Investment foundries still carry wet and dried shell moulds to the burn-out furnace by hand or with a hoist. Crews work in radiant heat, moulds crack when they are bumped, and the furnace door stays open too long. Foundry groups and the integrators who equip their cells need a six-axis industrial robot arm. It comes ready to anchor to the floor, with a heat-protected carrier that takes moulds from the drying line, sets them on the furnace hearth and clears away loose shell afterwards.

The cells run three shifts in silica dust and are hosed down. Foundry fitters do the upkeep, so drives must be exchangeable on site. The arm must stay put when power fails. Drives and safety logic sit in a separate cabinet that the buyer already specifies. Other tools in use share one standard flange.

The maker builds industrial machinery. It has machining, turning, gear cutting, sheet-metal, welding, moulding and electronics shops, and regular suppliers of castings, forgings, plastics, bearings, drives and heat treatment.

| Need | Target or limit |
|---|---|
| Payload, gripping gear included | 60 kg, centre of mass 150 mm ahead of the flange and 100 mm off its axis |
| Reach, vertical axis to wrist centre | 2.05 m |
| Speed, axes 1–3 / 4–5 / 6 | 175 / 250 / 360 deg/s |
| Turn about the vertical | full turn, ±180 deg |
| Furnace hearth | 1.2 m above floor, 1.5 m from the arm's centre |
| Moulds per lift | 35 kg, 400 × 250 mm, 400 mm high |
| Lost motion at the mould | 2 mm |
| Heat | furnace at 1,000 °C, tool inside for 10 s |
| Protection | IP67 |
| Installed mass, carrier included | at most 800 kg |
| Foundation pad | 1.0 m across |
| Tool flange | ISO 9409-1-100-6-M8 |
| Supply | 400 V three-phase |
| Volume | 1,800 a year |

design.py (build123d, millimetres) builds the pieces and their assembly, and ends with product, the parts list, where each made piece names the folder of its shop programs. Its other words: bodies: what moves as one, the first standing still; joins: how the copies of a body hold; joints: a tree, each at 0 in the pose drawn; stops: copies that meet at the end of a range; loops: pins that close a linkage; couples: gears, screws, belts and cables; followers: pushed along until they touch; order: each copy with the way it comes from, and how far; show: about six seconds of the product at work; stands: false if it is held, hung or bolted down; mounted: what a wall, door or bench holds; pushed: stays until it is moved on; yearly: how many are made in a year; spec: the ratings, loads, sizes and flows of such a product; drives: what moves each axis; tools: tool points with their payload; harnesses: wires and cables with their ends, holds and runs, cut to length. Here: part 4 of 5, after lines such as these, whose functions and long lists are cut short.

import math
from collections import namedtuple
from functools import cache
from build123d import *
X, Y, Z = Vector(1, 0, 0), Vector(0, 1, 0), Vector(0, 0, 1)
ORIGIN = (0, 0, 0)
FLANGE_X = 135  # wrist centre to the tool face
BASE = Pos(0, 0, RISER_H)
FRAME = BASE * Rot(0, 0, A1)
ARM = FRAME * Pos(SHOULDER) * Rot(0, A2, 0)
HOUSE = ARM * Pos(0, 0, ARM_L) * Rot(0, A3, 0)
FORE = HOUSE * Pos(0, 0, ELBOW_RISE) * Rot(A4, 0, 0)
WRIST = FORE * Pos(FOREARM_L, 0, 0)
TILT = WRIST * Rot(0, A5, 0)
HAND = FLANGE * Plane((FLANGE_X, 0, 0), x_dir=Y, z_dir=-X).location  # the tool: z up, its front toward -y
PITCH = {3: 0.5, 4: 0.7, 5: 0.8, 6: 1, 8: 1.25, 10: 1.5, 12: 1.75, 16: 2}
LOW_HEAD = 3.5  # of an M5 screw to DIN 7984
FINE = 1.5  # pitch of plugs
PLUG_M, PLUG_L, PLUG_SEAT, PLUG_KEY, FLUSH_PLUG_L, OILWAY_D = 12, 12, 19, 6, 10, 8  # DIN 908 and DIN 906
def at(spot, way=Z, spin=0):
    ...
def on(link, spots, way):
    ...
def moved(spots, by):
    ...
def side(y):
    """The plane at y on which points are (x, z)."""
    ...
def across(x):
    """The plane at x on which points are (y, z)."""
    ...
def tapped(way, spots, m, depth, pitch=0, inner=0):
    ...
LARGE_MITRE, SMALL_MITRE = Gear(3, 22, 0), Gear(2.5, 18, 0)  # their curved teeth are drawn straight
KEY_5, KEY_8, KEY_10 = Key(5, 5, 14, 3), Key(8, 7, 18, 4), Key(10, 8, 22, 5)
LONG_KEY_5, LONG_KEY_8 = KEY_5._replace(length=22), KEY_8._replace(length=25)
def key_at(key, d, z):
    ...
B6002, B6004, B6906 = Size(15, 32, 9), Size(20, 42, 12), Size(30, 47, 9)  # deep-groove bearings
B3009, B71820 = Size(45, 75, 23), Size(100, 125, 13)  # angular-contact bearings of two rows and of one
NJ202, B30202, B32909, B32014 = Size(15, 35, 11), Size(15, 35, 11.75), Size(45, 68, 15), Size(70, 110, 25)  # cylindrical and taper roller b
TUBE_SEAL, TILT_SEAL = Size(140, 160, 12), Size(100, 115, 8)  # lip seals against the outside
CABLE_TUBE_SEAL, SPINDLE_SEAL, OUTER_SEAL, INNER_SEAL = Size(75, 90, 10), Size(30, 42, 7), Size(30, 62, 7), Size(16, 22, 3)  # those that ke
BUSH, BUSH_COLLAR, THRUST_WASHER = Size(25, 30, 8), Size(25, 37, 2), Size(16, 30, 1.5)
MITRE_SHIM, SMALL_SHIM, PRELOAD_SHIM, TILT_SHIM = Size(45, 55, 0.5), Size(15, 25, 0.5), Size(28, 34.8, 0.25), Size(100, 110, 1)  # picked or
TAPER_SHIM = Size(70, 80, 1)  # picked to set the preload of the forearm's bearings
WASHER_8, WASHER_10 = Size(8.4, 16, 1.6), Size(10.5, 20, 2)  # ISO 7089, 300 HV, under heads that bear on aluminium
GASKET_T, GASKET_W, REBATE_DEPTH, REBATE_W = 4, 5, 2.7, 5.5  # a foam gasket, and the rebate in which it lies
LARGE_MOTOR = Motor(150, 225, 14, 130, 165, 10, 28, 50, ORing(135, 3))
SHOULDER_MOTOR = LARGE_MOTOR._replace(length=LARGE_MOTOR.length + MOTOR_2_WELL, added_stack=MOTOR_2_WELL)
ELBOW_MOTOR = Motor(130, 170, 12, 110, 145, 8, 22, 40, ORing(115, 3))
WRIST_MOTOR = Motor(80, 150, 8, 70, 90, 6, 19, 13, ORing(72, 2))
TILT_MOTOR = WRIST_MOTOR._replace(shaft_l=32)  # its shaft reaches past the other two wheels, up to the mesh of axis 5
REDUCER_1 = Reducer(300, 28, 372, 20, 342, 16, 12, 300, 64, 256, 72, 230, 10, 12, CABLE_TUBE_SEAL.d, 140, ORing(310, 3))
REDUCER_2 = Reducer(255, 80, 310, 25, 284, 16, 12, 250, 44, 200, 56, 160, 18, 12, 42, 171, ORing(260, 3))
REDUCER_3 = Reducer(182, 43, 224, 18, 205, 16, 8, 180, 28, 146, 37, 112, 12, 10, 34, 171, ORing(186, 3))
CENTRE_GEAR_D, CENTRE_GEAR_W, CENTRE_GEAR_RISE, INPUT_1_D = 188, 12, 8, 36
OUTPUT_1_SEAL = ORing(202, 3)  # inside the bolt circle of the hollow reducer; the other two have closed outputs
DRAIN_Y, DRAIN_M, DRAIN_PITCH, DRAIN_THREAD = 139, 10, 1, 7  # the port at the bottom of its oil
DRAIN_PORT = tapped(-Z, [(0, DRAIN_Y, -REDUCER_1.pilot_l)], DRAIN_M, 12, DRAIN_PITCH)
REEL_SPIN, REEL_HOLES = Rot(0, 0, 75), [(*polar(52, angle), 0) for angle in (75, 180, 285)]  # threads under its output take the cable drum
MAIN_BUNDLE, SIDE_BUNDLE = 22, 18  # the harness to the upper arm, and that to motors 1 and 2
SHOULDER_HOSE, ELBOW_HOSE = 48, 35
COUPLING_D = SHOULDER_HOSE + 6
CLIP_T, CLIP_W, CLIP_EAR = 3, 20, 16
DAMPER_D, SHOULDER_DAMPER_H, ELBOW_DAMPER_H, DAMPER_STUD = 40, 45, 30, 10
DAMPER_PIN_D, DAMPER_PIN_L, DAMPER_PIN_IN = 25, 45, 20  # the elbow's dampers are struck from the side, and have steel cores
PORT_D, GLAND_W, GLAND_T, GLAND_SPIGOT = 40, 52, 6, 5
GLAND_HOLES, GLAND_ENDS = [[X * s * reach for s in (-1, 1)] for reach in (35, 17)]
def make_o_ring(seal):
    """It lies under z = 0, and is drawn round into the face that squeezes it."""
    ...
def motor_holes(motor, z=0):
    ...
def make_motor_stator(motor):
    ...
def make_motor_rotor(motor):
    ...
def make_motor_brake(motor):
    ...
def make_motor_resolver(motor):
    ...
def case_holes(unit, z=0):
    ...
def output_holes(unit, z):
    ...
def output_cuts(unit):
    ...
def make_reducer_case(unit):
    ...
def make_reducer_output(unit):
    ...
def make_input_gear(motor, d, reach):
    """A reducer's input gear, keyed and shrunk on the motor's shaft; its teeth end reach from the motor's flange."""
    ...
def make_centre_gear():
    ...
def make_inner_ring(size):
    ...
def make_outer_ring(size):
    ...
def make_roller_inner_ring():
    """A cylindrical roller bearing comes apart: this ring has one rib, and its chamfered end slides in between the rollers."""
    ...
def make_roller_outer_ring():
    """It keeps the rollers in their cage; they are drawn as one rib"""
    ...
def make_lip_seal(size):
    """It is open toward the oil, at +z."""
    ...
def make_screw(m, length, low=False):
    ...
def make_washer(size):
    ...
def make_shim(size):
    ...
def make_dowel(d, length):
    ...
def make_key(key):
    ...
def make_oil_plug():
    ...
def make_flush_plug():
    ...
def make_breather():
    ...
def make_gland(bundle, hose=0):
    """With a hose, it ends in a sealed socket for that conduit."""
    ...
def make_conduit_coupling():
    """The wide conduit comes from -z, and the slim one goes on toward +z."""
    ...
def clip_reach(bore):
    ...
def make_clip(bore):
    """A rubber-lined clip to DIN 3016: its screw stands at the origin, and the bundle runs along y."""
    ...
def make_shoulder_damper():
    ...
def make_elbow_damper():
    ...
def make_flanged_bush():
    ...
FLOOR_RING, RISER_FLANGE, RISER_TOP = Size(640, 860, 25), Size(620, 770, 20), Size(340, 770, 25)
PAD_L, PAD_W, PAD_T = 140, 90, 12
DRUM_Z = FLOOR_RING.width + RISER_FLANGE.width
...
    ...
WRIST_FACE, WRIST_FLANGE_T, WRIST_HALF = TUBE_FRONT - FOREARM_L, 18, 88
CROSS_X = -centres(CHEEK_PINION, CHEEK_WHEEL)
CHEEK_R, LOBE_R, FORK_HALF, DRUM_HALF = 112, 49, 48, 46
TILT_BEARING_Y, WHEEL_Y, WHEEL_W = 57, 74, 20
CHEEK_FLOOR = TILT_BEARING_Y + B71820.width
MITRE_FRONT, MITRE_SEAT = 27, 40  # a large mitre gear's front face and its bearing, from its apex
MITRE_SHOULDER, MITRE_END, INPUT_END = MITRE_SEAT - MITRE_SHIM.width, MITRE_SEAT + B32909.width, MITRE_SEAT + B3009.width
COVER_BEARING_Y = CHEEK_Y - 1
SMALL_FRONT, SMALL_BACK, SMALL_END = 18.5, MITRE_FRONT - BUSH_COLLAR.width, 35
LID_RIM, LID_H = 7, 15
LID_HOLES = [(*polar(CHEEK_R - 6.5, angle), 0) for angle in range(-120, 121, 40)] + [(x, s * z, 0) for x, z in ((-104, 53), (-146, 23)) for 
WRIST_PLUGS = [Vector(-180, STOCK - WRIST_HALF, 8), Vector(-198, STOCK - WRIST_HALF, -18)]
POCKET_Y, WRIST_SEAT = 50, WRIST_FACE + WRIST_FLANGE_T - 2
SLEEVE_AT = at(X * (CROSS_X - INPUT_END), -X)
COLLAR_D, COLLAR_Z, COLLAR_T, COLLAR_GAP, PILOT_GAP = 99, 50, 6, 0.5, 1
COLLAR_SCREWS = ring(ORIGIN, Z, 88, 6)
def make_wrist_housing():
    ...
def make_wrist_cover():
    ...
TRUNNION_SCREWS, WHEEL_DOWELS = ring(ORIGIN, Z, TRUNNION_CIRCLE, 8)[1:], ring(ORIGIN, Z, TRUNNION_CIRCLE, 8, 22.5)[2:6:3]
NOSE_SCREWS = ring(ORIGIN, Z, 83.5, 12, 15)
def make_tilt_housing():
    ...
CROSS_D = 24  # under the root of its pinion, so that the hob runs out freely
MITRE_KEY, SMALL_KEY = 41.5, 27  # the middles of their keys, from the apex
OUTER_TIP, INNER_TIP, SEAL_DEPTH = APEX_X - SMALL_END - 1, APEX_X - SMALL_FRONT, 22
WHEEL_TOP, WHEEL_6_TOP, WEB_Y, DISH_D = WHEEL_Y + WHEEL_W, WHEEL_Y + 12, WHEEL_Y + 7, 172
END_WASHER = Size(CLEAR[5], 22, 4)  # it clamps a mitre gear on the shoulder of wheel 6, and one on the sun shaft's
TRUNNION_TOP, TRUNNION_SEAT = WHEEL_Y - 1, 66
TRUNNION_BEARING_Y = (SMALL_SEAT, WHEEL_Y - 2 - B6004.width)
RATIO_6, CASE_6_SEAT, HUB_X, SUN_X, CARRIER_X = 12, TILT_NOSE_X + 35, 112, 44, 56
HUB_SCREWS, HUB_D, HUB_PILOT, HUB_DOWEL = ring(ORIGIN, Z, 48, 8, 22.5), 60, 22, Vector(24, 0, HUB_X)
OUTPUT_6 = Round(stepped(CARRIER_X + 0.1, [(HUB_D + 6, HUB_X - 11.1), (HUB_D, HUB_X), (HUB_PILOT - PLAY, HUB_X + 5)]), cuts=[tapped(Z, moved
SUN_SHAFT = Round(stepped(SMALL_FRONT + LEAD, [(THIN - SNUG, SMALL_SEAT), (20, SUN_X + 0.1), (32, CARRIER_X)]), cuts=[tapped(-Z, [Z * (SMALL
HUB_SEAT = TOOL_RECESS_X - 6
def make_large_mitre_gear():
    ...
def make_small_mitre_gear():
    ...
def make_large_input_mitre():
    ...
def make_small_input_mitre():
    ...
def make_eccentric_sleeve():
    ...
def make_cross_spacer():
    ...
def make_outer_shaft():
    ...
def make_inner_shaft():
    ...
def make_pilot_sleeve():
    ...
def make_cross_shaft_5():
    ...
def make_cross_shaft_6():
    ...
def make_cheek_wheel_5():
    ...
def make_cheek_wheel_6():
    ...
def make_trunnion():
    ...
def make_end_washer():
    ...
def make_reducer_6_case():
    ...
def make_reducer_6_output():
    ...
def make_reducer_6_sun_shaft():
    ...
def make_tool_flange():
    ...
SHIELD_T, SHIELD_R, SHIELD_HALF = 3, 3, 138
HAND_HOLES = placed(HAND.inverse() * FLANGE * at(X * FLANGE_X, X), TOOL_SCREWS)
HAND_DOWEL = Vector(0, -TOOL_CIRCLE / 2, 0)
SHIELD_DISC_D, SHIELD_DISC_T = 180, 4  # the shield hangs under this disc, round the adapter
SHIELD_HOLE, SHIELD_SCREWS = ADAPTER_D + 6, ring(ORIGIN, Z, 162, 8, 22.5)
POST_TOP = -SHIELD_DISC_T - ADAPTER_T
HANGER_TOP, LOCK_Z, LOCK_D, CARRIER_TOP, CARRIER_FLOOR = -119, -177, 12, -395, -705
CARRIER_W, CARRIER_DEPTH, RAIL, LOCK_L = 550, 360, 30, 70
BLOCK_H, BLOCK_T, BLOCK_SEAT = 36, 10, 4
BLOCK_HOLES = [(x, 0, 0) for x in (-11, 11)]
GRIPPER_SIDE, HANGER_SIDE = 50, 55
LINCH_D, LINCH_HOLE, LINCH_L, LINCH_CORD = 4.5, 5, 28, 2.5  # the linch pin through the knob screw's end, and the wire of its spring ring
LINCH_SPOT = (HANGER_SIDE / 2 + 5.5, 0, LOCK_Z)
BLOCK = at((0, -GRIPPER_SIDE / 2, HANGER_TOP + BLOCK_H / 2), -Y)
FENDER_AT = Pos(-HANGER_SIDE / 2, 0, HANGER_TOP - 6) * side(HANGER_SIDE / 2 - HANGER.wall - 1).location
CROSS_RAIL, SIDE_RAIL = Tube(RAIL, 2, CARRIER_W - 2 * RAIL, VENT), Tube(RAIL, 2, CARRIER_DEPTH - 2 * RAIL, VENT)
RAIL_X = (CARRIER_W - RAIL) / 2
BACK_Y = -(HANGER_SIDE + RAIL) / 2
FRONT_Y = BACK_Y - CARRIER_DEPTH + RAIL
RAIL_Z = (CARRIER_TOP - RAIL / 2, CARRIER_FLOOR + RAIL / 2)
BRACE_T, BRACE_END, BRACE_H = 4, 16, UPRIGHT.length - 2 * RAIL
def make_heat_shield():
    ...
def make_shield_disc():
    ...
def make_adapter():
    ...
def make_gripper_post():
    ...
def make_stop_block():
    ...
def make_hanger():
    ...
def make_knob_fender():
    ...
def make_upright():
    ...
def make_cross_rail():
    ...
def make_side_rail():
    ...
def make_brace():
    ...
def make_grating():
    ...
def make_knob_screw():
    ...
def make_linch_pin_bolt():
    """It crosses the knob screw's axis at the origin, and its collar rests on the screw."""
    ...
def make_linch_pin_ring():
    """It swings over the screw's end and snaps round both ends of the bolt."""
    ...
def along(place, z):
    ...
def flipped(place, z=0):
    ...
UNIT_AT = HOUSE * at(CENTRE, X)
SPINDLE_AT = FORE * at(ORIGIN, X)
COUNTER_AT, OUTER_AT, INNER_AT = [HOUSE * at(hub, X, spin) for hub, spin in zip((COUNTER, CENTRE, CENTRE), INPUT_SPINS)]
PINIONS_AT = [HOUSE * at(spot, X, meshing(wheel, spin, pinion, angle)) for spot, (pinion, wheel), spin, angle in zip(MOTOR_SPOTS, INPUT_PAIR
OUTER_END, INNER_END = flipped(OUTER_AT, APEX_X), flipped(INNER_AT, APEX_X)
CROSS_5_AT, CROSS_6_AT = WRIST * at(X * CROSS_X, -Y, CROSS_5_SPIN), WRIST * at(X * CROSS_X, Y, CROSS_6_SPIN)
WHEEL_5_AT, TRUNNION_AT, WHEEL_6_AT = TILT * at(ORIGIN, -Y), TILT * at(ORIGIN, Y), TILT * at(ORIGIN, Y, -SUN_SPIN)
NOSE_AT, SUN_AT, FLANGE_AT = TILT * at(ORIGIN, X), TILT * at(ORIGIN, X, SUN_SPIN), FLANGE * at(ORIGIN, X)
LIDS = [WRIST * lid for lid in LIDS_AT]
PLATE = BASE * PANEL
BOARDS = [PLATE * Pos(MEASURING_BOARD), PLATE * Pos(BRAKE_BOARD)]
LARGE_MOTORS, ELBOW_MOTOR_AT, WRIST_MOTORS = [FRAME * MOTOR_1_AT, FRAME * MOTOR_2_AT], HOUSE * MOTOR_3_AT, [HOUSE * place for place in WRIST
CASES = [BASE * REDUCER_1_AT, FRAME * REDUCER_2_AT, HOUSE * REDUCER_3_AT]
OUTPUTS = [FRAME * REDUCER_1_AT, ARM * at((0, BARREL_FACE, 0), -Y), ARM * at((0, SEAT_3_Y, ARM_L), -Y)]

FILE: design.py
TARGETS = [BASE * HORN * Pos(HORN_TARGET), ARM * at(ARM_TARGET, X)]
MAIN_CLIPS = [BASE * at(BASE_CLIPS[0] + Z * POST_H, Z, LOOP_ANGLES[0]), *on(ARM, ARM_CLIPS, -Y), HOUSE * at(BRACKET_CLIP, -X, BRACKET_CLIP_SPIN)]  # from the base outward
SIDE_CLIP = BASE * at(BASE_CLIPS[1], Z, LOOP_ANGLES[1])
GLANDS = [FRAME * EXITS[0], FRAME * EXITS[1], HOUSE * HOUSE_ENTRY]
COUPLING_AT = MAIN_CLIPS[1] * at((-clip_reach(COUPLING_D), 0, COUPLING_D / 2 + CLIP_T), Y)
SHOULDER_DAMPERS = [FRAME * at(REAR_DAMPER), FRAME * at(FRONT_DAMPER, FRONT_WAY)]
OIL_PLUGS = on(FRAME, FRAME_PLUGS, Y) + on(HOUSE, GEAR_PORTS[1:], X) + on(WRIST, WRIST_PLUGS, -Y) + [along(BASE * DRAIN_AT, DRAIN_PIPE.width)]
BREATHER, *FLUSH_PLUGS = on(FRAME, TABLE_PLUGS, -X) + [HOUSE * at(spot, way) for spot, way in BARREL_PLUGS]
SMALL_BEARINGS = [along(place, GEAR_FACE - B6002.width) for place in (INNER_AT, COUNTER_AT)]
CROSS_BEARINGS, COVER_BEARINGS = [[along(place, y) for place in (CROSS_5_AT, CROSS_6_AT)] for y in (MITRE_SEAT, COVER_BEARING_Y)]
TAPER_BEARINGS = [along(UNIT_AT, x) for x in TAPER_X]
TILT_BEARINGS = [along(place, TILT_BEARING_Y) for place in (WHEEL_5_AT, TRUNNION_AT)]
TRUNNION_BEARINGS = [along(WHEEL_6_AT, y) for y in TRUNNION_BEARING_Y]
SMALL_MITRES = [CROSS_6_AT, WHEEL_6_AT, SUN_AT]
SMALL_KEYS = [place * key_at(KEY_5, THIN, SMALL_KEY) for place in SMALL_MITRES] + [INNER_AT * key_at(KEY_5, THIN, REAR_KEY_X)]
OUTER_KEY, CROSS_KEY = OUTER_AT * key_at(KEY_8, THICK, OUTER_KEY_X), CROSS_5_AT * key_at(LONG_KEY_8, CROSS_D, MITRE_KEY)
COUNTER_KEY, SPINDLE_KEY = COUNTER_AT * key_at(LONG_KEY_5, THIN, REAR_KEY_X), SPINDLE_AT * key_at(KEY_10, WHEEL_4_BORE, SPINDLE_KEY_X)
UNIT_WASHERS, WRIST_WASHERS = on(HOUSE, moved(UNIT_BOLTS, X * BOLT_SEAT), X), on(WRIST, moved(WRIST_BOLTS, X * WRIST_SEAT), X)


def motor_screws(places, motor):
    return [screw for place in places for screw in on(place, motor_holes(motor, -motor.flange), -Z)]


def bolted(place, holes, z):
    return on(along(place, z), holes, Z)


# Socket cap screws: thread, length, places, and the body that they belong to, or that of each.
# They are class 12.9, set in a threadlocker that also seals the holes which go through; it is listed as no join
SCREWS = {
    "Riser screw": (16, 40, bolted(Pos(), RISER_BOLTS, DRUM_Z), "base"),
    "Foot screw": (16, 80, bolted(BASE, FOOT_BOLTS, FOOT_H + FOOT_WASHER.width), "base"),
    "Bottom screw": (6, 12, on(BASE, moved(HATCH_SCREWS, -Z * SHEET_T), -Z), "base"),
    "Keeper screw": (10, 25, bolted(BASE, KEEPER_SCREWS, KEEPER_T), "base"),
    "Calibration bracket screw": (8, 35, bolted(BASE, HORN_SCREWS, HORN_FOOT), "base"),
    "Calibration cover screw": (6, 12, [along(place, SHEET_T) for place in TARGETS], ["base", "lower arm"]),
    "Hood screw": (6, 10, bolted(BASE, HOOD_SCREWS, HOOD_T), "base"),
    "Plate screw": (6, 16, on(PLATE, moved(PANEL_HOLES, -Z * PANEL_T), -Z), "base"),
    "Power socket screw": (4, 10, on(PLATE, moved(POWER_SCREWS, -Z * (PANEL_T + 4)), -Z), "base"),
    "Signal socket screw": (3, 8, on(PLATE, moved(SIGNAL_SCREWS, -Z * (PANEL_T + 3)), -Z), "base"),
    "Board screw": (3, 6, bolted(PLATE, STANDOFFS, STANDOFF_H + BOARD_T) + bolted(PLATE, BATTERY_SCREWS, 2), "base"),
    "Earth screw": (5, 6, bolted(PLATE, [EARTH_POINT], 0), "base"),
    "Case 1 screw": (12, 45, bolted(CASES[0], case_holes(REDUCER_1), REDUCER_1.flange_t), "base"),
    "Frame screw": (12, 120, on(OUTPUTS[0], output_holes(REDUCER_1, -REDUCER_1.pilot_l), -Z), "frame"),
    "Drum screw": (6, 70, on(FRAME * REEL_SPIN, moved(REEL_HOLES, Z * SHELF_Z[-1]), -Z), "frame"),
    "Large motor screw": (10, 25, motor_screws(LARGE_MOTORS, LARGE_MOTOR), "frame"),
    "Case 2 screw": (12, 45, bolted(CASES[1], case_holes(REDUCER_2), REDUCER_2.flange_t), "frame"),
    "Shoulder screw": (12, 55, on(ARM, hub_screws(HUBS[0], HUBS[0].floor), -Y), "lower arm"),
    "Elbow screw": (10, 40, on(ARM, hub_screws(HUBS[1], HUBS[1].floor), -Y), "lower arm"),
    "Clip screw": (6, 8, [along(place, CLIP_T - 1) for place in MAIN_CLIPS + [SIDE_CLIP]], ["base", *["lower arm"] * 3, "arm housing", "base"]),
    "Case 3 screw": (8, 35, bolted(CASES[2], case_holes(REDUCER_3), REDUCER_3.flange_t), "arm housing"),
    "Elbow motor screw": (8, 25, motor_screws([ELBOW_MOTOR_AT], ELBOW_MOTOR), "arm housing"),
    "Wrist motor screw": (6, 16, motor_screws(WRIST_MOTORS, WRIST_MOTOR), "arm housing"),
    "Motor plate screw": (6, 20, on(HOUSE, moved(MOTOR_PLATE_SCREWS, X * MOTOR_PLATE_SINK), -X), "arm housing"),
    "Gear housing screw": (10, 50, [along(place, WASHER_10.width) for place in UNIT_WASHERS], "arm housing"),
    "Gland screw": (6, 16, [screw for place in GLANDS for screw in bolted(place, GLAND_HOLES, GLAND_T)], ["frame"] * 4 + ["arm housing"] * 2),
    "Rear cover screw": (5, 16, on(HOUSE, moved(REAR_SCREWS, -X * COVER_FLANGE), -X), "arm housing"),
    "Side cover screw": (6, 12, on(HOUSE, moved(SIDE_SCREWS, Y * (SIDE_GAP + SHEET_T)), Y), "arm housing"),
    "Hose bracket screw": (6, 16, on(HOUSE, moved(BRACKET_SCREWS, -Z * BRACKET_T), -Z), "arm housing"),
    "User screw": (5, 6, on(HOUSE, USER_SCREWS, X), "arm housing"),
    "Spindle screw": (8, 25, on(along(SPINDLE_AT, SPINDLE_FLANGE_X), TUBE_SCREWS, -Z), "forearm"),
    "Sleeve screw": (5, 16, bolted(WRIST * SLEEVE_AT, COLLAR_SCREWS, COLLAR_Z + COLLAR_T), "forearm"),
    "Wrist screw": (8, 30, [along(place, WASHER_8.width) for place in WRIST_WASHERS], "forearm"),
    "Right cover screw": (5, 12, bolted(LIDS[0], LID_HOLES, LID_RIM - LOW_HEAD), "forearm"),
    "Left cover screw": (5, 12, bolted(LIDS[1], LID_HOLES, LID_RIM - LOW_HEAD), "forearm"),
    "Wheel screw": (6, 45, bolted(WHEEL_5_AT, TRUNNION_SCREWS, WEB_Y), "tilt housing"),
    "Trunnion screw": (6, 30, bolted(TRUNNION_AT, TRUNNION_SCREWS, TRUNNION_SEAT), "tilt housing"),
    "Case 6 screw": (4, 45, bolted(NOSE_AT, NOSE_SCREWS, CASE_6_SEAT), "tilt housing"),
    "Mitre screw": (5, 12, [flipped(place, SMALL_FRONT - END_WASHER.width) for place in SMALL_MITRES[1:]], ["wheel 6", "sun shaft"]),
    "Hub screw": (6, 20, bolted(FLANGE_AT, HUB_SCREWS, HUB_SEAT), "flange"),
    "Tool screw": (8, 25, on(along(HAND, POST_TOP), HAND_HOLES, -Z), "flange"),
    "Shield screw": (5, 8, on(along(HAND, -SHIELD_DISC_T - SHIELD_T), SHIELD_SCREWS, -Z), "flange"),
    "Block screw": (6, 10, bolted(HAND * BLOCK, BLOCK_HOLES, BLOCK_SEAT), "flange"),
}
LOW_SCREWS = ("Right cover screw", "Left cover screw")  # class 8.8, with low heads that lie flush


def copies(piece, places):
    return [place * piece for place in places]


def screws(name):
    m, length, places, body = SCREWS[name]
    return copies(make_screw(m, length, name in LOW_SCREWS), places)


if __name__ == "__main__":
    assembly = Compound(children=[
        Pos() * make_floor_ring(),  # Floor ring-1
        Pos(0, 0, FLOOR_RING.width) * make_riser_flange(),  # Riser flange-1
        Pos(0, 0, DRUM_Z) * make_riser_drum(),  # Riser drum-1
        Pos(0, 0, RISER_TOP_Z) * make_riser_top(),  # Riser top-1
        *copies(make_riser_pad(), [along(BASE * foot, -PAD_T) for foot in FEET]),  # Riser pad
        *copies(make_guide_sleeve(), on(BASE, SLEEVE_SPOTS, Z)),  # Guide sleeve
        BASE * make_base(),  # Base-1
        *copies(make_washer(FOOT_WASHER), bolted(BASE, FOOT_BOLTS, FOOT_H)),  # Foot washer
        along(BASE, SKIRT_Z - SHEET_T) * make_bottom_cover(),  # Bottom cover-1
        along(BASE, SKIRT_Z + REBATE_DEPTH - GASKET_T) * make_bottom_gasket(),  # Bottom gasket-1
        BASE * Pos(STOP_X, 0, BOX_TOP) * make_stop_pin(),  # Stop pin-1
        BASE * Pos(STOP_X, 0, BOX_TOP) * make_stop_keeper(),  # Stop keeper-1
        BASE * HORN * make_calibration_bracket(),  # Calibration bracket-1
        *copies(make_dowel(5, 14), bolted(BASE, HORN_DOWELS, -7)),  # Bracket dowel
        *copies(make_calibration_cover(), TARGETS),  # Calibration cover
        BASE * make_hood(),  # Hood-1
        PLATE * make_connector_plate(),  # Connector plate-1
        along(PLATE, REBATE_DEPTH - GASKET_T) * make_plate_gasket(),  # Plate gasket-1
        PLATE * Pos(POWER_SOCKET) * make_power_socket(),  # Power socket-1
        PLATE * Pos(SIGNAL_SOCKET) * make_signal_socket(),  # Signal socket-1
        PLATE * Pos(BATTERY) * make_battery(),  # Battery-1
        *copies(make_standoff(3, STANDOFF_H, STANDOFF_STUD), on(PLATE, STANDOFFS, Z)),  # Standoff
        *copies(make_button_boot(), on(PLATE, BOOTS, Z)),  # Button boot
        BOARDS[0] * make_measuring_board(),  # Measuring board-1
        BOARDS[1] * make_brake_board(),  # Brake board-1
        CASES[0] * make_reducer_case(REDUCER_1),  # Reducer 1 case-1
        OUTPUTS[0] * make_reducer_output(REDUCER_1),  # Reducer 1 output-1
        flipped(CASES[0]) * make_o_ring(REDUCER_1.seal),  # Case 1 O-ring-1
        along(OUTPUTS[0], REDUCER_1.out_z) * make_o_ring(OUTPUT_1_SEAL),  # Output 1 O-ring-1
        OUTPUTS[0] * make_centre_gear(),  # Reducer 1 centre gear-1
        CASES[0] * Pos(DRAIN_PORT.spots[0]) * make_drain_elbow(),  # Drain elbow-1
        BASE * DRAIN_AT * make_drain_pipe(),  # Drain pipe-1
        BASE * at(DRAIN_EXIT, Y) * make_drain_grommet(),  # Drain grommet-1
        *copies(make_breather(), [BREATHER, HOUSE * at(GEAR_PORTS[0], X)]),  # Breather
        LARGE_MOTORS[0] * make_input_gear(LARGE_MOTOR, INPUT_1_D, TABLE_TOP - CENTRE_GEAR_Z),  # Reducer 1 input gear-1
        FRAME * make_frame(),  # Frame-1
        FRAME * make_cable_tube(),  # Cable tube-1
        FRAME * make_cable_liner(),  # Cable liner-1
        *copies(make_drum_ring(), [along(FRAME * REEL_SPIN, z) for z in REEL_Z]),  # Drum ring
        *copies(make_drum_shelf(), [along(FRAME * REEL_SPIN, z) for z in SHELF_Z]),  # Drum shelf
        along(FRAME, CABLE_TUBE_FOOT) * make_lip_seal(CABLE_TUBE_SEAL),  # Cable tube seal-1
        *copies(make_shoulder_damper(), SHOULDER_DAMPERS),  # Shoulder damper
        LARGE_MOTORS[0] * make_motor_stator(LARGE_MOTOR),  # Large motor stator-1
        LARGE_MOTORS[0] * make_motor_rotor(LARGE_MOTOR),  # Large motor rotor-1
        LARGE_MOTORS[0] * make_motor_brake(LARGE_MOTOR),  # Large motor brake-1
        LARGE_MOTORS[0] * make_motor_resolver(LARGE_MOTOR),  # Large motor resolver-1
        LARGE_MOTORS[1] * make_motor_stator(SHOULDER_MOTOR),  # Shoulder motor stator-1
        LARGE_MOTORS[1] * make_motor_rotor(SHOULDER_MOTOR),  # Shoulder motor rotor-1
        LARGE_MOTORS[1] * make_motor_brake(SHOULDER_MOTOR),  # Shoulder motor brake-1
        LARGE_MOTORS[1] * make_motor_resolver(SHOULDER_MOTOR),  # Shoulder motor resolver-1
        *copies(make_o_ring(LARGE_MOTOR.seal), LARGE_MOTORS),  # Large motor O-ring
        CASES[1] * make_reducer_case(REDUCER_2),  # Reducer 2 case-1
        OUTPUTS[1] * make_reducer_output(REDUCER_2),  # Reducer 2 output-1
        flipped(CASES[1]) * make_o_ring(REDUCER_2.seal),  # Case 2 O-ring-1
        LARGE_MOTORS[1] * make_input_gear(SHOULDER_MOTOR, REDUCER_2.bore - 2, MOTOR_2_Y + 16),  # Reducer 2 input gear-1
        ARM * make_lower_arm(),  # Lower arm-1
        CASES[2] * make_reducer_case(REDUCER_3),  # Reducer 3 case-1
        OUTPUTS[2] * make_reducer_output(REDUCER_3),  # Reducer 3 output-1
        flipped(CASES[2]) * make_o_ring(REDUCER_3.seal),  # Case 3 O-ring-1
        ELBOW_MOTOR_AT * make_input_gear(ELBOW_MOTOR, REDUCER_3.bore - 2, 66),  # Reducer 3 input gear-1
        HOUSE * make_arm_housing(),  # Arm housing-1
        *copies(make_dowel(DAMPER_PIN_D, DAMPER_PIN_L), on(HOUSE, moved(ELBOW_DAMPERS, Y * DAMPER_PIN_IN), -Y)),  # Damper pin
        *copies(make_elbow_damper(), on(HOUSE, ELBOW_DAMPERS, -Y)),  # Elbow damper
        ELBOW_MOTOR_AT * make_motor_stator(ELBOW_MOTOR),  # Elbow motor stator-1
        ELBOW_MOTOR_AT * make_motor_rotor(ELBOW_MOTOR),  # Elbow motor rotor-1
        ELBOW_MOTOR_AT * make_motor_brake(ELBOW_MOTOR),  # Elbow motor brake-1
        ELBOW_MOTOR_AT * make_motor_resolver(ELBOW_MOTOR),  # Elbow motor resolver-1
        ELBOW_MOTOR_AT * make_o_ring(ELBOW_MOTOR.seal),  # Elbow motor O-ring-1
        HOUSE * make_rear_cover(),  # Rear cover-1
        HOUSE * SIDE_COVER * make_side_cover(),  # Side cover-1
        HOUSE * side(SIDE_FACE + SIDE_GASKET_T).location * make_side_gasket(),  # Side gasket-1
        HOUSE * MOTOR_PLATE * make_motor_plate(),  # Motor plate-1
        *copies(make_dowel(8, 30), on(HOUSE, moved(UNIT_DOWELS, X * (HOUSE_FRONT - 7.5)), X)),  # Plate dowel
        *copies(make_motor_stator(WRIST_MOTOR), WRIST_MOTORS[::2]),  # Wrist motor stator
        *copies(make_motor_rotor(WRIST_MOTOR), WRIST_MOTORS[::2]),  # Wrist motor rotor
        *copies(make_motor_brake(WRIST_MOTOR), WRIST_MOTORS[::2]),  # Wrist motor brake
        *copies(make_motor_resolver(WRIST_MOTOR), WRIST_MOTORS[::2]),  # Wrist motor resolver
        WRIST_MOTORS[1] * make_motor_stator(TILT_MOTOR),  # Tilt motor stator-1
        WRIST_MOTORS[1] * make_motor_rotor(TILT_MOTOR),  # Tilt motor rotor-1
        WRIST_MOTORS[1] * make_motor_brake(TILT_MOTOR),  # Tilt motor brake-1
        WRIST_MOTORS[1] * make_motor_resolver(TILT_MOTOR),  # Tilt motor resolver-1
        *copies(make_o_ring(WRIST_MOTOR.seal), WRIST_MOTORS),  # Wrist motor O-ring
        PINIONS_AT[0] * make_pinion_4(),  # Pinion 4-1
        PINIONS_AT[1] * make_pinion_5(),  # Pinion 5-1
        PINIONS_AT[2] * make_pinion_6(),  # Pinion 6-1
        COUNTER_AT * make_input_wheel(),  # Input wheel-1
        INNER_AT * make_inner_input_wheel(),  # Inner input wheel-1
        OUTER_AT * make_hollow_input_wheel(),  # Hollow input wheel-1
        COUNTER_AT * make_countershaft(),  # Countershaft-1
        HOUSE * COUNTER_BUSH_AT * make_eccentric_bush(),  # Eccentric bush-1
        HOUSE * at(LOCK_SEAT, Y) * make_washer(SEALING_RING),  # Sealing ring-1
        along(HOUSE * at(LOCK_SEAT, Y), SEALING_RING.width) * make_lock_plug(),  # Lock plug-1
        HOUSE * make_gear_housing(),  # Gear housing-1
        HOUSE * make_hose_bracket(),  # Hose bracket-1
        HOUSE * at(USER_PORT, X) * make_blanking_cap(),  # Blanking cap-1
        SPINDLE_AT * make_spindle(),  # Spindle-1

        SPINDLE_AT * make_bearing_spacer(),  # Bearing spacer-1
        along(SPINDLE_AT, TAPER_X[0] + B32014.width) * make_shim(TAPER_SHIM),  # Taper shim-1
        SPINDLE_AT * make_forearm_wheel(),  # Forearm wheel-1
        SPINDLE_KEY * make_key(KEY_10),  # Spindle key-1
        along(SPINDLE_AT, WHEEL_4_X - NUT_W) * make_locknut(),  # Locknut-1
        *copies(make_outer_ring(B32014), TAPER_BEARINGS),  # Taper bearing outer ring
        *copies(make_inner_ring(B32014), TAPER_BEARINGS),  # Taper bearing inner ring
        flipped(UNIT_AT, NOSE_END - 2) * make_lip_seal(TUBE_SEAL),  # Tube seal-1
        FORE * make_forearm_tube(),  # Forearm tube-1
        OUTER_AT * make_outer_shaft(),  # Outer shaft-1
        INNER_AT * make_inner_shaft(),  # Inner shaft-1
        along(SPINDLE_AT, TUBE_FRONT - PILOT_SLEEVE_IN - OUTER_SEAL.width) * make_lip_seal(OUTER_SEAL),  # Outer shaft seal-1
        flipped(SPINDLE_AT, SPINDLE_SEAL_X) * make_lip_seal(SPINDLE_SEAL),  # Spindle seal-1
        *copies(make_lip_seal(INNER_SEAL), [way(OUTER_AT, OUTER_TIP - SEAL_DEPTH) for way in (along, flipped)]),  # Inner shaft seal
        along(INNER_AT, INPUT_HUB_X) * make_shim(THRUST_WASHER),  # Thrust washer-1
        along(OUTER_AT, SHAFT_BEARING_X) * make_outer_ring(B6906),  # Shaft bearing outer ring-1
        along(OUTER_AT, SHAFT_BEARING_X) * make_inner_ring(B6906),  # Shaft bearing inner ring-1
        *copies(make_outer_ring(B6002), SMALL_BEARINGS),  # Small bearing outer ring
        *copies(make_inner_ring(B6002), SMALL_BEARINGS),  # Small bearing inner ring
        along(COUNTER_AT, TAPER_X[0]) * make_roller_outer_ring(),  # Roller bearing outer ring-1
        along(COUNTER_AT, TAPER_X[0]) * make_roller_inner_ring(),  # Roller bearing inner ring-1
        COUNTER_KEY * make_key(LONG_KEY_5),  # Countershaft key-1
        *copies(make_key(KEY_5), SMALL_KEYS),  # Small key
        OUTER_KEY * make_key(KEY_8),  # Large key-1
        CROSS_KEY * make_key(LONG_KEY_8),  # Mitre key-1
        *copies(make_shim(MITRE_SHIM), [along(place, MITRE_SHOULDER) for place in (OUTER_END, CROSS_5_AT)]),  # Mitre shim
        *copies(make_shim(SMALL_SHIM), [along(place, SMALL_END) for place in SMALL_MITRES]),  # Small shim
        *copies(make_shim(PRELOAD_SHIM), [along(place, B30202.width) for place in COVER_BEARINGS]),  # Preload shim
        along(WHEEL_5_AT, CHEEK_FLOOR) * make_shim(TILT_SHIM),  # Tilt shim-1
        WRIST * make_wrist_housing(),  # Wrist housing-1
        WRIST * at(WRIST_DOWEL + X * (WRIST_FACE - 9), X) * make_dowel(8, 20),  # Wrist dowel-1
        WRIST * SLEEVE_AT * make_pilot_sleeve(),  # Pilot sleeve-1
        *copies(make_wrist_cover(), LIDS),  # Wrist cover
        *copies(make_eccentric_sleeve(), [lid * Pos(CROSS_X, 0, -CHEEK_Y) for lid in LIDS]),  # Eccentric sleeve
        OUTER_END * make_large_input_mitre(),  # Large input mitre-1
        INNER_END * make_small_input_mitre(),  # Small input mitre-1
        CROSS_5_AT * make_large_mitre_gear(),  # Large mitre gear-1
        *copies(make_small_mitre_gear(), SMALL_MITRES),  # Small mitre gear
        along(OUTER_END, MITRE_FRONT) * make_flanged_bush(),  # Flanged bush-1
        along(OUTER_END, MITRE_SEAT) * make_outer_ring(B3009),  # Mitre bearing outer ring-1
        along(OUTER_END, MITRE_SEAT) * make_inner_ring(B3009),  # Mitre bearing inner ring-1
        *copies(make_outer_ring(B32909), CROSS_BEARINGS),  # Cross bearing outer ring
        *copies(make_inner_ring(B32909), CROSS_BEARINGS),  # Cross bearing inner ring
        *copies(make_outer_ring(B30202), COVER_BEARINGS),  # Cover bearing outer ring
        *copies(make_inner_ring(B30202), COVER_BEARINGS),  # Cover bearing inner ring
        CROSS_5_AT * make_cross_spacer(),  # Cross spacer-1
        CROSS_5_AT * make_cross_shaft_5(),  # Cross shaft 5-1
        CROSS_6_AT * make_cross_shaft_6(),  # Cross shaft 6-1
        WHEEL_5_AT * make_cheek_wheel_5(),  # Cheek wheel 5-1
        *copies(make_dowel(6, 16), bolted(WHEEL_5_AT, WHEEL_DOWELS, DRUM_HALF - 8)),  # Wheel dowel
        WHEEL_6_AT * make_cheek_wheel_6(),  # Cheek wheel 6-1
        *copies(make_end_washer(), [flipped(place, SMALL_FRONT) for place in SMALL_MITRES[1:]]),  # End washer
        TILT * make_tilt_housing(),  # Tilt housing-1
        TRUNNION_AT * make_trunnion(),  # Trunnion-1
        *copies(make_outer_ring(B71820), TILT_BEARINGS),  # Tilt bearing outer ring
        *copies(make_inner_ring(B71820), TILT_BEARINGS),  # Tilt bearing inner ring
        *copies(make_lip_seal(TILT_SEAL), [along(place, FORK_HALF) for place in (WHEEL_5_AT, TRUNNION_AT)]),  # Tilt seal
        *copies(make_outer_ring(B6004), TRUNNION_BEARINGS),  # Trunnion bearing outer ring
        *copies(make_inner_ring(B6004), TRUNNION_BEARINGS),  # Trunnion bearing inner ring
        NOSE_AT * make_reducer_6_case(),  # Reducer 6 case-1
        FLANGE_AT * make_reducer_6_output(),  # Reducer 6 output-1
        SUN_AT * make_reducer_6_sun_shaft(),  # Reducer 6 sun shaft-1
        FLANGE_AT * Pos(HUB_DOWEL - Z * 5) * make_dowel(5, 10),  # Hub dowel-1
        FLANGE_AT * make_tool_flange(),  # Tool flange-1
        HAND * Pos(HAND_DOWEL - Z * 11) * make_dowel(8, 20),  # Tool dowel-1
        along(HAND, -SHIELD_DISC_T) * make_shield_disc(),  # Shield disc-1
        along(HAND, -SHIELD_DISC_T) * make_heat_shield(),  # Heat shield-1
        along(HAND, POST_TOP) * make_adapter(),  # Adapter-1
        along(HAND, POST_TOP) * make_gripper_post(),  # Gripper post-1
        HAND * BLOCK * make_stop_block(),  # Stop block-1
        HAND * at((-HANGER_SIDE / 2, 0, LOCK_Z), -X) * make_knob_screw(),  # Knob screw-1
        HAND * at(LINCH_SPOT) * make_linch_pin_bolt(),  # Linch pin bolt-1
        HAND * at(LINCH_SPOT, X) * make_linch_pin_ring(),  # Linch pin ring-1
        along(HAND, HANGER_TOP) * make_hanger(),  # Hanger-1
        HAND * FENDER_AT * make_knob_fender(),  # Knob fender-1
        *copies(make_upright(), on(HAND, [(x, y, CARRIER_TOP) for y in (BACK_Y, FRONT_Y) for x in (-RAIL_X, RAIL_X)], Z)),  # Upright
        *copies(make_cross_rail(), on(HAND, [(CROSS_RAIL.length / 2, y, z) for y, z in ((BACK_Y, RAIL_Z[0]), (BACK_Y, RAIL_Z[1]), (FRONT_Y, RAIL_Z[1]))], X)),  # Cross rail
        *copies(make_side_rail(), on(HAND, [(x, BACK_Y - RAIL / 2, z) for z in RAIL_Z for x in (-RAIL_X, RAIL_X)], Y)),  # Side rail
        *copies(make_brace(), [HAND * across(x - BRACE_T / 2).location * Pos(FRONT_Y + RAIL / 2, CARRIER_FLOOR + RAIL) for x in (-RAIL_X, RAIL_X)]),  # Brace
        HAND * Pos(0, (BACK_Y + FRONT_Y) / 2, CARRIER_FLOOR + RAIL) * make_grating(),  # Grating-1
        BASE * Pos(BASE_CLIPS[0]) * make_standoff(6, POST_H, POST_STUD),  # Clip post-1
        MAIN_CLIPS[0] * make_clip(MAIN_BUNDLE),  # Harness clip-1
        MAIN_CLIPS[1] * make_clip(COUPLING_D),  # Shoulder hose clip-1
        *copies(make_clip(ELBOW_HOSE), MAIN_CLIPS[2:]),  # Elbow hose clip
        SIDE_CLIP * make_clip(SIDE_BUNDLE),  # Branch clip-1
        COUPLING_AT * make_conduit_coupling(),  # Conduit coupling-1
        GLANDS[0] * make_gland(MAIN_BUNDLE, SHOULDER_HOSE),  # Conduit fitting-1
        GLANDS[1] * make_gland(SIDE_BUNDLE),  # Branch gland-1
        GLANDS[2] * make_gland(MAIN_BUNDLE, ELBOW_HOSE),  # Harness gland-1
        *copies(make_washer(WASHER_10), UNIT_WASHERS),  # Gear housing washer
        *copies(make_washer(WASHER_8), WRIST_WASHERS),  # Wrist washer
        *copies(make_oil_plug(), OIL_PLUGS),  # Oil plug
        *copies(make_flush_plug(), FLUSH_PLUGS),  # Flush plug
        *screws("Riser screw"),  # Riser screw
        *screws("Foot screw"),  # Foot screw
        *screws("Bottom screw"),  # Bottom screw
        *screws("Keeper screw"),  # Keeper screw
        *screws("Calibration bracket screw"),  # Calibration bracket screw
        *screws("Calibration cover screw"),  # Calibration cover screw
        *screws("Hood screw"),  # Hood screw
        *screws("Plate screw"),  # Plate screw
        *screws("Power socket screw"),  # Power socket screw
        *screws("Signal socket screw"),  # Signal socket screw
        *screws("Board screw"),  # Board screw
        *screws("Earth screw"),  # Earth screw
        *screws("Case 1 screw"),  # Case 1 screw
        *screws("Frame screw"),  # Frame screw
        *screws("Drum screw"),  # Drum screw
        *screws("Large motor screw"),  # Large motor screw
        *screws("Case 2 screw"),  # Case 2 screw
        *screws("Shoulder screw"),  # Shoulder screw
        *screws("Elbow screw"),  # Elbow screw
        *screws("Clip screw"),  # Clip screw
        *screws("Case 3 screw"),  # Case 3 screw
        *screws("Elbow motor screw"),  # Elbow motor screw
        *screws("Wrist motor screw"),  # Wrist motor screw
        *screws("Gear housing screw"),  # Gear housing screw
        *screws("Rear cover screw"),  # Rear cover screw
        *screws("Side cover screw"),  # Side cover screw
        *screws("Hose bracket screw"),  # Hose bracket screw
        *screws("User screw"),  # User screw
        *screws("Spindle screw"),  # Spindle screw
        *screws("Sleeve screw"),  # Sleeve screw
        *screws("Wrist screw"),  # Wrist screw
        *screws("Right cover screw"),  # Right cover screw
        *screws("Left cover screw"),  # Left cover screw
        *screws("Wheel screw"),  # Wheel screw
        *screws("Trunnion screw"),  # Trunnion screw
        *screws("Case 6 screw"),  # Case 6 screw
        *screws("Mitre screw"),  # Mitre screw
        *screws("Motor plate screw"),  # Motor plate screw
        *screws("Gland screw"),  # Gland screw
        *screws("Hub screw"),  # Hub screw
        *screws("Tool screw"),  # Tool screw
        *screws("Shield screw"),  # Shield screw
        *screws("Block screw"),  # Block screw
    ])


# ---------------------------------------------------------------- the product
def some(name, *numbers):
    return [f"{name}-{n}" for n in numbers]


def every(name, count=None):
    return some(name, *range(1, 1 + (count or len(SCREWS[name][2]))))


def one(*names):
    return [f"{name}-1" for name in names]


def bearing(name, n=1):
    return [f"{name} bearing {part} ring-{n}" for part in ("outer", "inner")]


def motor(name, n=1):
    return [f"{name} motor {part}-{n}" for part in ("stator", "rotor", "brake", "resolver")]


def fixed_parts(*motors):
    return [part for parts in motors for part in parts if "rotor" not in part]


def point(link, spot=ORIGIN):
    return [round(v, 4) for v in (link * Pos(spot)).position]


def heading(link, way=Z):
    return [round(v, 8) for v in (link * Pos(way)).position - link.position]


def put(names, link=None, way=Z, travel=60, then=None):
    """A step of assembly; then is a second move, on the way out, for what comes in round a corner."""
    step = {"put": [names] if isinstance(names, str) else names}
    if then:
        return {**step, "path": [heading(link, way * travel), then]}
    return step if link is None else {**step, "from": heading(link, way), "travel": travel}


def screw_in(name, *numbers):
    m, length, places, body = SCREWS[name]
    return put(some(name, *numbers) or every(name), places[numbers[0] - 1 if numbers else 0], Z, length + 3)


def screw_round(name, washer=None, lift=0):
    """A ring of screws, each brought in from its own side, after its washer; lift takes both over what stands beside them."""
    (m, length, places, body), steps = SCREWS[name], []
    middle = sum((place.position for place in places), Vector()) / len(places)
    for n, place in enumerate(places, 1):
        outward = heading(Pos(), (place.position - middle).normalized() * 120)
        steps += [put(f"{washer}-{n}", place, Z, 8 + lift, outward)] * bool(washer) + [put(f"{name}-{n}", place, Z, length + 3 + lift, outward)]
    return steps


def group(name, first, *steps):
    return {"group": name, "steps": [put(first), *steps]}


def hinge(name, carrier, place, **more):
    return {"name": name, "type": "hinge", "on": carrier, "moves": name, "at": point(place), "axis": heading(place), **more}


def held_still(n):
    """While one axis runs, the controller holds the others."""
    return {f"axis {k + 1}": 0 for k in range(6) if k != n}


def threads(cuts):
    return [{"male": False, "d": cut.d, "pitch": cut.pitch, "from": list(Vector(spot)), "to": list(Vector(spot) - cut.way * cut.depth)} for cut in cuts if cut.kind == "tap" for spot in cut.spots]


def thread(d, pitch, z0, z1, male=True):
    return {"male": male, "d": d, "pitch": pitch, "from": [0, 0, z0], "to": [0, 0, z1]}


def made(material, finish, *names):
    return {name: {"folder": name.lower().replace(" ", "_"), "material": material, "finish": finish} for name in names}


def bought(name, finish, grams, material="steel", **more):
    return {"bought": name, "finish": finish, "material": material, "grams": grams, **more}


def unit(name, sold_as, parts):
    return {f"{name} {part}": bought(sold_as, finish, grams) for part, (finish, grams) in parts.items()}


def o_ring(seal):
    return bought(f"O-ring {seal.bore} x {seal.cord}, FKM", "black rubber", round(0.0045 * seal.bore * seal.cord ** 2, 1), "rubber FKM")


def motor_unit(name, rating, kg, added_stack_kg=0):
    parts = {"stator": (WHITE, 600 * kg + 700 * added_stack_kg), "rotor": ("steel", 270 * kg + 300 * added_stack_kg), "brake": ("blackened steel", 115 * kg), "resolver": ("copper", 15 * kg)}
    return unit(f"{name} motor", f"AC servo motor 400 V {rating}, with 24 V spring brake, resolver, thermistor and shaft seal", parts)


def reducer_unit(n, size, rating, case, output, **gears):
    sold_as = f"cycloidal reducer {rating}, ratio {size.ratio}, with main bearings, seals and input gears"
    parts = unit(f"Reducer {n}", sold_as, {"case": (WHITE, case), "output": ("steel", output), **{name.replace("_", " "): ("blackened steel", grams) for name, grams in gears.items()}})
    parts[f"Reducer {n} output"]["threads"] = threads(output_cuts(size))
    return parts | {f"Case {n} O-ring": o_ring(size.seal)}


def bearing_unit(name, kind, size, grams, inner=0.55):
    return unit(f"{name} bearing", f"{kind}, {size.bore} x {size.d} x {size.width}", {"outer ring": ("ground steel", (1 - inner) * grams), "inner ring": ("ground steel", inner * grams)})


WHITE, GREY, DARK = "#e9ebea paint", "#aab0b4 paint", "#33383d paint"
MOTORS = [motor("Large"), motor("Shoulder"), motor("Elbow"), motor("Wrist", 1), motor("Tilt"), motor("Wrist", 2)]
MOTOR_SEALS = every("Large motor O-ring", 2) + one("Elbow motor O-ring") + every("Wrist motor O-ring", 3)
LINKS = ["base", "frame", "lower arm", "arm housing", "forearm", "tilt housing", "flange"]
AXES_AT = [along(FRAME, SEAT_1_Z), ARM * at(ORIGIN, Y), HOUSE * at(ORIGIN, Y), along(SPINDLE_AT, TAPER_X[1]), TRUNNION_AT, along(FLANGE_AT, FLANGE_X)]

PIECES = {
    **made("ductile iron", WHITE, "Base", "Frame", "Lower arm", "Arm housing", "Forearm tube", "Tilt housing"),
    **made("aluminium A356", WHITE, "Gear housing", "Rear cover", "Wrist housing", "Wrist cover"),  # the foundry tempers them to T6, which is listed as no step
    **made("mild steel S235", GREY, "Floor ring", "Riser flange", "Riser drum", "Riser top", "Riser pad"),
    **made("mild steel S235", WHITE, "Bottom cover", "Calibration bracket", "Side cover"),
    **made("mild steel S235", DARK, "Calibration cover", "Hose bracket"),
    **made("mild steel S235", "#5d666e paint", "Hood"),
    **made("mild steel S235", "zinc steel", "Stop keeper", "Connector plate"),
    **made("aluminium 6061-T6", WHITE, "Motor plate"),
    **made("aluminium 6061-T6", "aluminium", "Cable tube", "Pilot sleeve"),
    **made("acetal (POM)", "black plastic", "Cable liner", "Drum ring"),
    **made("case-hardening steel 16MnCr5", "steel", "Pinion 4", "Pinion 5", "Pinion 6", "Input wheel", "Inner input wheel", "Hollow input wheel", "Countershaft", "Forearm wheel",
           "Cross shaft 5", "Cross shaft 6", "Cheek wheel 5", "Cheek wheel 6"),
    **made("alloy steel 42CrMo4", "steel", "Spindle", "Outer shaft", "Inner shaft", "Trunnion", "End washer"),
    **made("steel C45", "steel", "Bearing spacer", "Cross spacer", "Eccentric sleeve", "Eccentric bush"),
    **made("steel C45", "nickel", "Guide sleeve", "Stop pin", "Lock plug", "Tool flange"),
    **made("stainless steel 304", "stainless steel", "Drum shelf", "Shield disc", "Heat shield", "Adapter", "Gripper post", "Stop block", "Hanger", "Knob fender", "Upright", "Cross rail", "Side rail", "Brace", "Grating"),
    **made("foam", "black rubber", "Bottom gasket", "Plate gasket"),  # closed-cell EPDM
    **made("rubber NBR", "black rubber", "Side gasket"),
    **made("FR4", "green", "Measuring board", "Brake board"),
    **motor_unit("Large", "4.5 kW 22 N m 17.6 A, to 5000 rpm", 19),
    **motor_unit("Shoulder", "5.7 kW 28 N m 22.4 A, to 5000 rpm", 19, added_stack_kg=4.5),
    **motor_unit("Elbow", "2.5 kW 10 N m 8 A, to 5000 rpm", 10.5),
    **motor_unit("Wrist", "1.2 kW 3.8 N m 2.8 A, to 4000 rpm", 4.2),
    **motor_unit("Tilt", f"1.2 kW 3.8 N m 2.8 A, to 4000 rpm, shaft {TILT_MOTOR.shaft_l} long", 4.2),
    **{f"{name} motor O-ring": o_ring(size.seal) for name, size in (("Large", LARGE_MOTOR), ("Elbow", ELBOW_MOTOR), ("Wrist", WRIST_MOTOR))},
    **reducer_unit(1, REDUCER_1, "1960 N m, hollow", 19000, 33000, centre_gear=2400, input_gear=600),
    **reducer_unit(2, REDUCER_2, "4400 N m", 22000, 28500, input_gear=400),
    **reducer_unit(3, REDUCER_3, "1600 N m", 6500, 9500, input_gear=200),
    "Output 1 O-ring": o_ring(OUTPUT_1_SEAL),
    **unit("Reducer 6", f"two-stage precision planetary reducer 130 N m, 280 N m accelerating, ratio {RATIO_6}, 1 arcmin, with seal and output bearing for 600 N m of tilt",
           {"case": (WHITE, 1200), "output": ("steel", 1200), "sun shaft": ("steel", 110)}),
    **{name: bought(f"hardened and ground zerol mitre gear, module {gear.module}, {gear.teeth} teeth, {bore}", "ground steel", grams, "case-hardening steel 16MnCr5") for name, gear, bore, grams in (
        ("Large mitre gear", LARGE_MITRE, f"bore {CROSS_D} with keyway", 410), ("Small mitre gear", SMALL_MITRE, f"bore {THIN} with keyway", 85),
        ("Large input mitre", LARGE_MITRE, "splined bore", 430), ("Small input mitre", SMALL_MITRE, "splined bore", 90))},
    **bearing_unit("Small", "deep-groove ball bearing 6002 C3", B6002, 30),
    **bearing_unit("Shaft", "deep-groove ball bearing 61906 C3", B6906, 49),
    **bearing_unit("Roller", "cylindrical roller bearing NJ202 C3", NJ202, 48, inner=0.23),  # its rollers count with the outer ring
    **bearing_unit("Trunnion", "deep-groove ball bearing 6004 C3", B6004, 69),
    **bearing_unit("Cross", "taper roller bearing 32909", B32909, 190),
    **bearing_unit("Cover", "taper roller bearing", B30202, 55),
    **bearing_unit("Mitre", "double-row angular-contact ball bearing 3009 C3", B3009, 340),
    **bearing_unit("Tilt", "angular-contact ball bearing 71820", B71820, 310),
    **bearing_unit("Taper", "taper roller bearing 32014", B32014, 850),
    **{name: bought(f"rotary shaft seal {size.bore} x {size.d} x {size.width}, FKM", "black rubber", grams, "rubber FKM") for name, size, grams in (
        ("Tube seal", TUBE_SEAL, 90), ("Tilt seal", TILT_SEAL, 35), ("Cable tube seal", CABLE_TUBE_SEAL, 32), ("Spindle seal", SPINDLE_SEAL, 9), ("Outer shaft seal", OUTER_SEAL, 26), ("Inner shaft seal", INNER_SEAL, 1))},
    **{name: bought(f"parallel key DIN6885 A {key.width} x {key.height} x {key.length}, tempered steel 42CrMo4", "steel", grams) for name, key, grams in (
        ("Small key", KEY_5, 2.5), ("Countershaft key", LONG_KEY_5, 4), ("Large key", KEY_8, 7), ("Mitre key", LONG_KEY_8, 10), ("Spindle key", KEY_10, 12))},
    **{name: bought(f"{kind} {size.bore} x {size.d} x {size.width}", "steel", grams) for name, kind, size, grams in (
        ("Mitre shim", "shim washer DIN988", MITRE_SHIM, 3), ("Small shim", "laminated shim washer", SMALL_SHIM, 1.2), ("Preload shim", "laminated shim washer", PRELOAD_SHIM, 0.7), ("Tilt shim", "laminated shim washer", TILT_SHIM, 13),
        ("Taper shim", "shim washer from a set graded in hundredths,", TAPER_SHIM, 9))},
    "Thrust washer": bought("thrust washer 16 x 30 x 1.5, bronze", "bronze", 6, "phosphor bronze"),
    "Sealing ring": bought("sealing ring DIN7603 A 12 x 16 x 1.5, aluminium", "aluminium", 0.4, "aluminium"),
    **{name: bought(f"low-head socket screw DIN7984 M{m}x{length}", "zinc steel", 2.8, threads=[thread(m, PITCH[m], 0, -length)]) if name in LOW_SCREWS else {"bought": f"ISO4762 M{m}x{length}"}
       for name, (m, length, places, body) in SCREWS.items()},
    "Foot washer": {"bought": "ISO7089 M16"},
    "Gear housing washer": {"bought": "ISO7089 M10"},
    "Wrist washer": {"bought": "ISO7089 M8"},
    "Plate dowel": {"bought": "ISO2338 8x30"},
    "Wrist dowel": {"bought": "ISO2338 8x20"},
    "Tool dowel": {"bought": "ISO2338 8x20"},
    "Bracket dowel": {"bought": "ISO2338 5x14"},
    "Wheel dowel": {"bought": "ISO2338 6x16"},
    "Hub dowel": {"bought": "ISO2338 5x10"},
    "Damper pin": bought(f"hardened dowel pin ISO8734 {DAMPER_PIN_D} x {DAMPER_PIN_L}", "ground steel", 170),
    "Locknut": bought("self-locking slotted nut M65x2", "blackened steel", 240, threads=[thread(NUT_M, NUT_PITCH, 0, NUT_W, False)]),
    "Flanged bush": bought("flanged plain bush 25 x 30 x 10, bore E6, bronze", "bronze", 24, "phosphor bronze"),
    "Oil plug": bought("screw plug DIN908 M12x1.5, steel, with captive seal", "zinc steel", 13, threads=[thread(PLUG_M, FINE, 0, -PLUG_L)]),
    "Flush plug": bought("taper screw plug DIN906 M12x1.5, steel, with sealing coat", "zinc steel", 7, threads=[thread(PLUG_M, FINE, 0, -FLUSH_PLUG_L)]),
    "Breather": bought("gearbox breather valve, taper thread M12x1.5, opens at 0.2 bar", "brass", 18, "brass", threads=[thread(PLUG_M, FINE, 0, -FLUSH_PLUG_L)]),
    "Drain elbow": bought("adjustable elbow fitting M10x1, with seals", "zinc steel", 28,
                          threads=[thread(DRAIN_M, DRAIN_PITCH, 0, DRAIN_THREAD), *threads([tapped(Y, [(0, ELBOW_SIDE, -ELBOW_DROP)], DRAIN_M, DRAIN_THREAD + 2, DRAIN_PITCH)])]),
    "Drain pipe": bought(f"pipe extension M10x1 to M12x1.5, {DRAIN_PIPE.width} long, with seal", "zinc steel", 75,
                         threads=[thread(DRAIN_M, DRAIN_PITCH, 0, -DRAIN_THREAD), thread(PLUG_M, FINE, DRAIN_PIPE.width, DRAIN_PIPE.width - PLUG_L - 3, False)]),
    "Drain grommet": bought(f"sealing grommet {DRAIN_BUSH.bore} x {DRAIN_BUSH.d}, NBR", "black rubber", 5, "rubber NBR"),
    "Blanking cap": bought(f"blanking plug for a hole of {USER_PORT_D}, NBR", "black rubber", 6, "rubber NBR"),
    "Shoulder damper": bought("polyurethane buffer 40 x 45 with M8 stud", "black rubber", 85, "rubber", threads=[thread(8, PITCH[8], 0, -DAMPER_STUD)]),
    "Elbow damper": bought(f"polyurethane buffer cap 40 x 30 for a pin of {DAMPER_PIN_D}", "black rubber", 32, "rubber"),
    **{f"{name} clip": bought(f"rubber-lined P-clip DIN 3016, {bore} x {CLIP_W}", "zinc steel", bore + 5) for name, bore in (("Harness", MAIN_BUNDLE), ("Branch", SIDE_BUNDLE), ("Shoulder hose", COUPLING_D), ("Elbow hose", ELBOW_HOSE))},
    "Conduit fitting": bought("flanged potting gland with gasket and swivel socket for conduit 36, IP68", "grey plastic", 130, "PA6-GF30"),
    "Harness gland": bought("flanged potting gland with gasket and socket for conduit 26, IP68", "black plastic", 90, "PA6-GF30"),
    "Branch gland": bought("flanged potting gland with gasket, IP68", "black plastic", 65, "PA6-GF30"),
    "Conduit coupling": bought("sealed reducing coupling, conduit 36 to conduit 26, IP68", "black plastic", 35, "PA6"),
    "Standoff": bought("hexagon standoff M3x10, male and female", "brass", 2, "brass", threads=[thread(3, PITCH[3], 0, -STANDOFF_STUD), thread(3, PITCH[3], STANDOFF_H, STANDOFF_H - STANDOFF_STUD, False)]),
    "Clip post": bought(f"hexagon standoff M6x{POST_H}, male and female", "zinc steel", 17, threads=[thread(6, PITCH[6], 0, -POST_STUD), thread(6, PITCH[6], POST_H, POST_H - POST_STUD, False)]),
    "Button boot": bought("silicone sealing boot for a push button, hole 7", "black rubber", 0.4, "silicone"),
    "Power socket": bought("modular bulkhead socket size 24 B, 500 V 25 A, with plug-in headers for the motors", "grey paint", 320, "aluminium"),
    "Signal socket": bought("M23 flange socket, 6 pins, 60 V 7 A", "nickel", 50, "brass"),
    "Battery": bought("primary lithium battery pack 3.6 V 3.6 Ah in its holder, with fuse and diode", "black plastic", 40, "ABS"),
    "Knob screw": bought(f"knob screw M12x{LOCK_L} with a cross hole of {LINCH_HOLE}, stainless steel", "stainless steel", 212, "stainless steel 304", threads=[thread(LOCK_D, PITCH[LOCK_D], 0, -LOCK_L)]),
    **{f"Linch pin {part}": bought(f"linch pin {LINCH_D} x {LINCH_L} with spring ring, stainless steel", "stainless steel", grams, "stainless steel 304") for part, grams in (("bolt", 4.6), ("ring", 3.7))},
}
PIECES["Spindle"]["threads"] = [thread(NUT_M, NUT_PITCH, SPINDLE_REAR, WHEEL_4_X - 3)]
PIECES["Lock plug"]["threads"] = [thread(PLUG_M, FINE, -2 * FINE, 1 - LOCK_REACH)]
PIECES["Reducer 1 case"]["threads"] = threads([DRAIN_PORT])
PIECES["Reducer 6 output"]["threads"] = threads(OUTPUT_6.cuts)
PIECES["Reducer 6 sun shaft"]["threads"] = threads(SUN_SHAFT.cuts)

BODIES = {
    "base": one("Base"),
    "stop pin": one("Stop pin"),
    "frame": [*one("Frame", "Cable tube", "Cable liner", "Reducer 1 output", "Output 1 O-ring", "Cable tube seal", "Reducer 2 case", "Case 2 O-ring", "Conduit fitting", "Branch gland", "Breather", "Flush plug"),
              *fixed_parts(*MOTORS[:2]), *MOTOR_SEALS[:2], *every("Drum ring", len(REEL_Z)), *every("Drum shelf", len(SHELF_Z)), *every("Shoulder damper", 2), *some("Oil plug", 1, 2, 3)],
    "lower arm": [*one("Lower arm", "Reducer 2 output", "Reducer 3 output", "Shoulder hose clip", "Conduit coupling"), "Calibration cover-2", *every("Elbow hose clip", 2)],

    "arm housing": [*one("Arm housing", "Reducer 3 case", "Case 3 O-ring", "Rear cover", "Side cover", "Side gasket", "Motor plate", "Gear housing", "Eccentric bush", "Lock plug", "Sealing ring", "Roller bearing outer ring", "Hose bracket", "Blanking cap", "Tube seal", "Harness gland"),
                    *fixed_parts(*MOTORS[2:]), *MOTOR_SEALS[2:], *every("Damper pin", 2), *every("Elbow damper", 2), *every("Plate dowel", 2), *every("Taper bearing outer ring", 2), *every("Small bearing outer ring", 2),
                    *some("Oil plug", 4, 5), *some("Flush plug", 2, 3), *every("Gear housing washer", len(UNIT_BOLTS)), "Elbow hose clip-3", "Breather-2"],
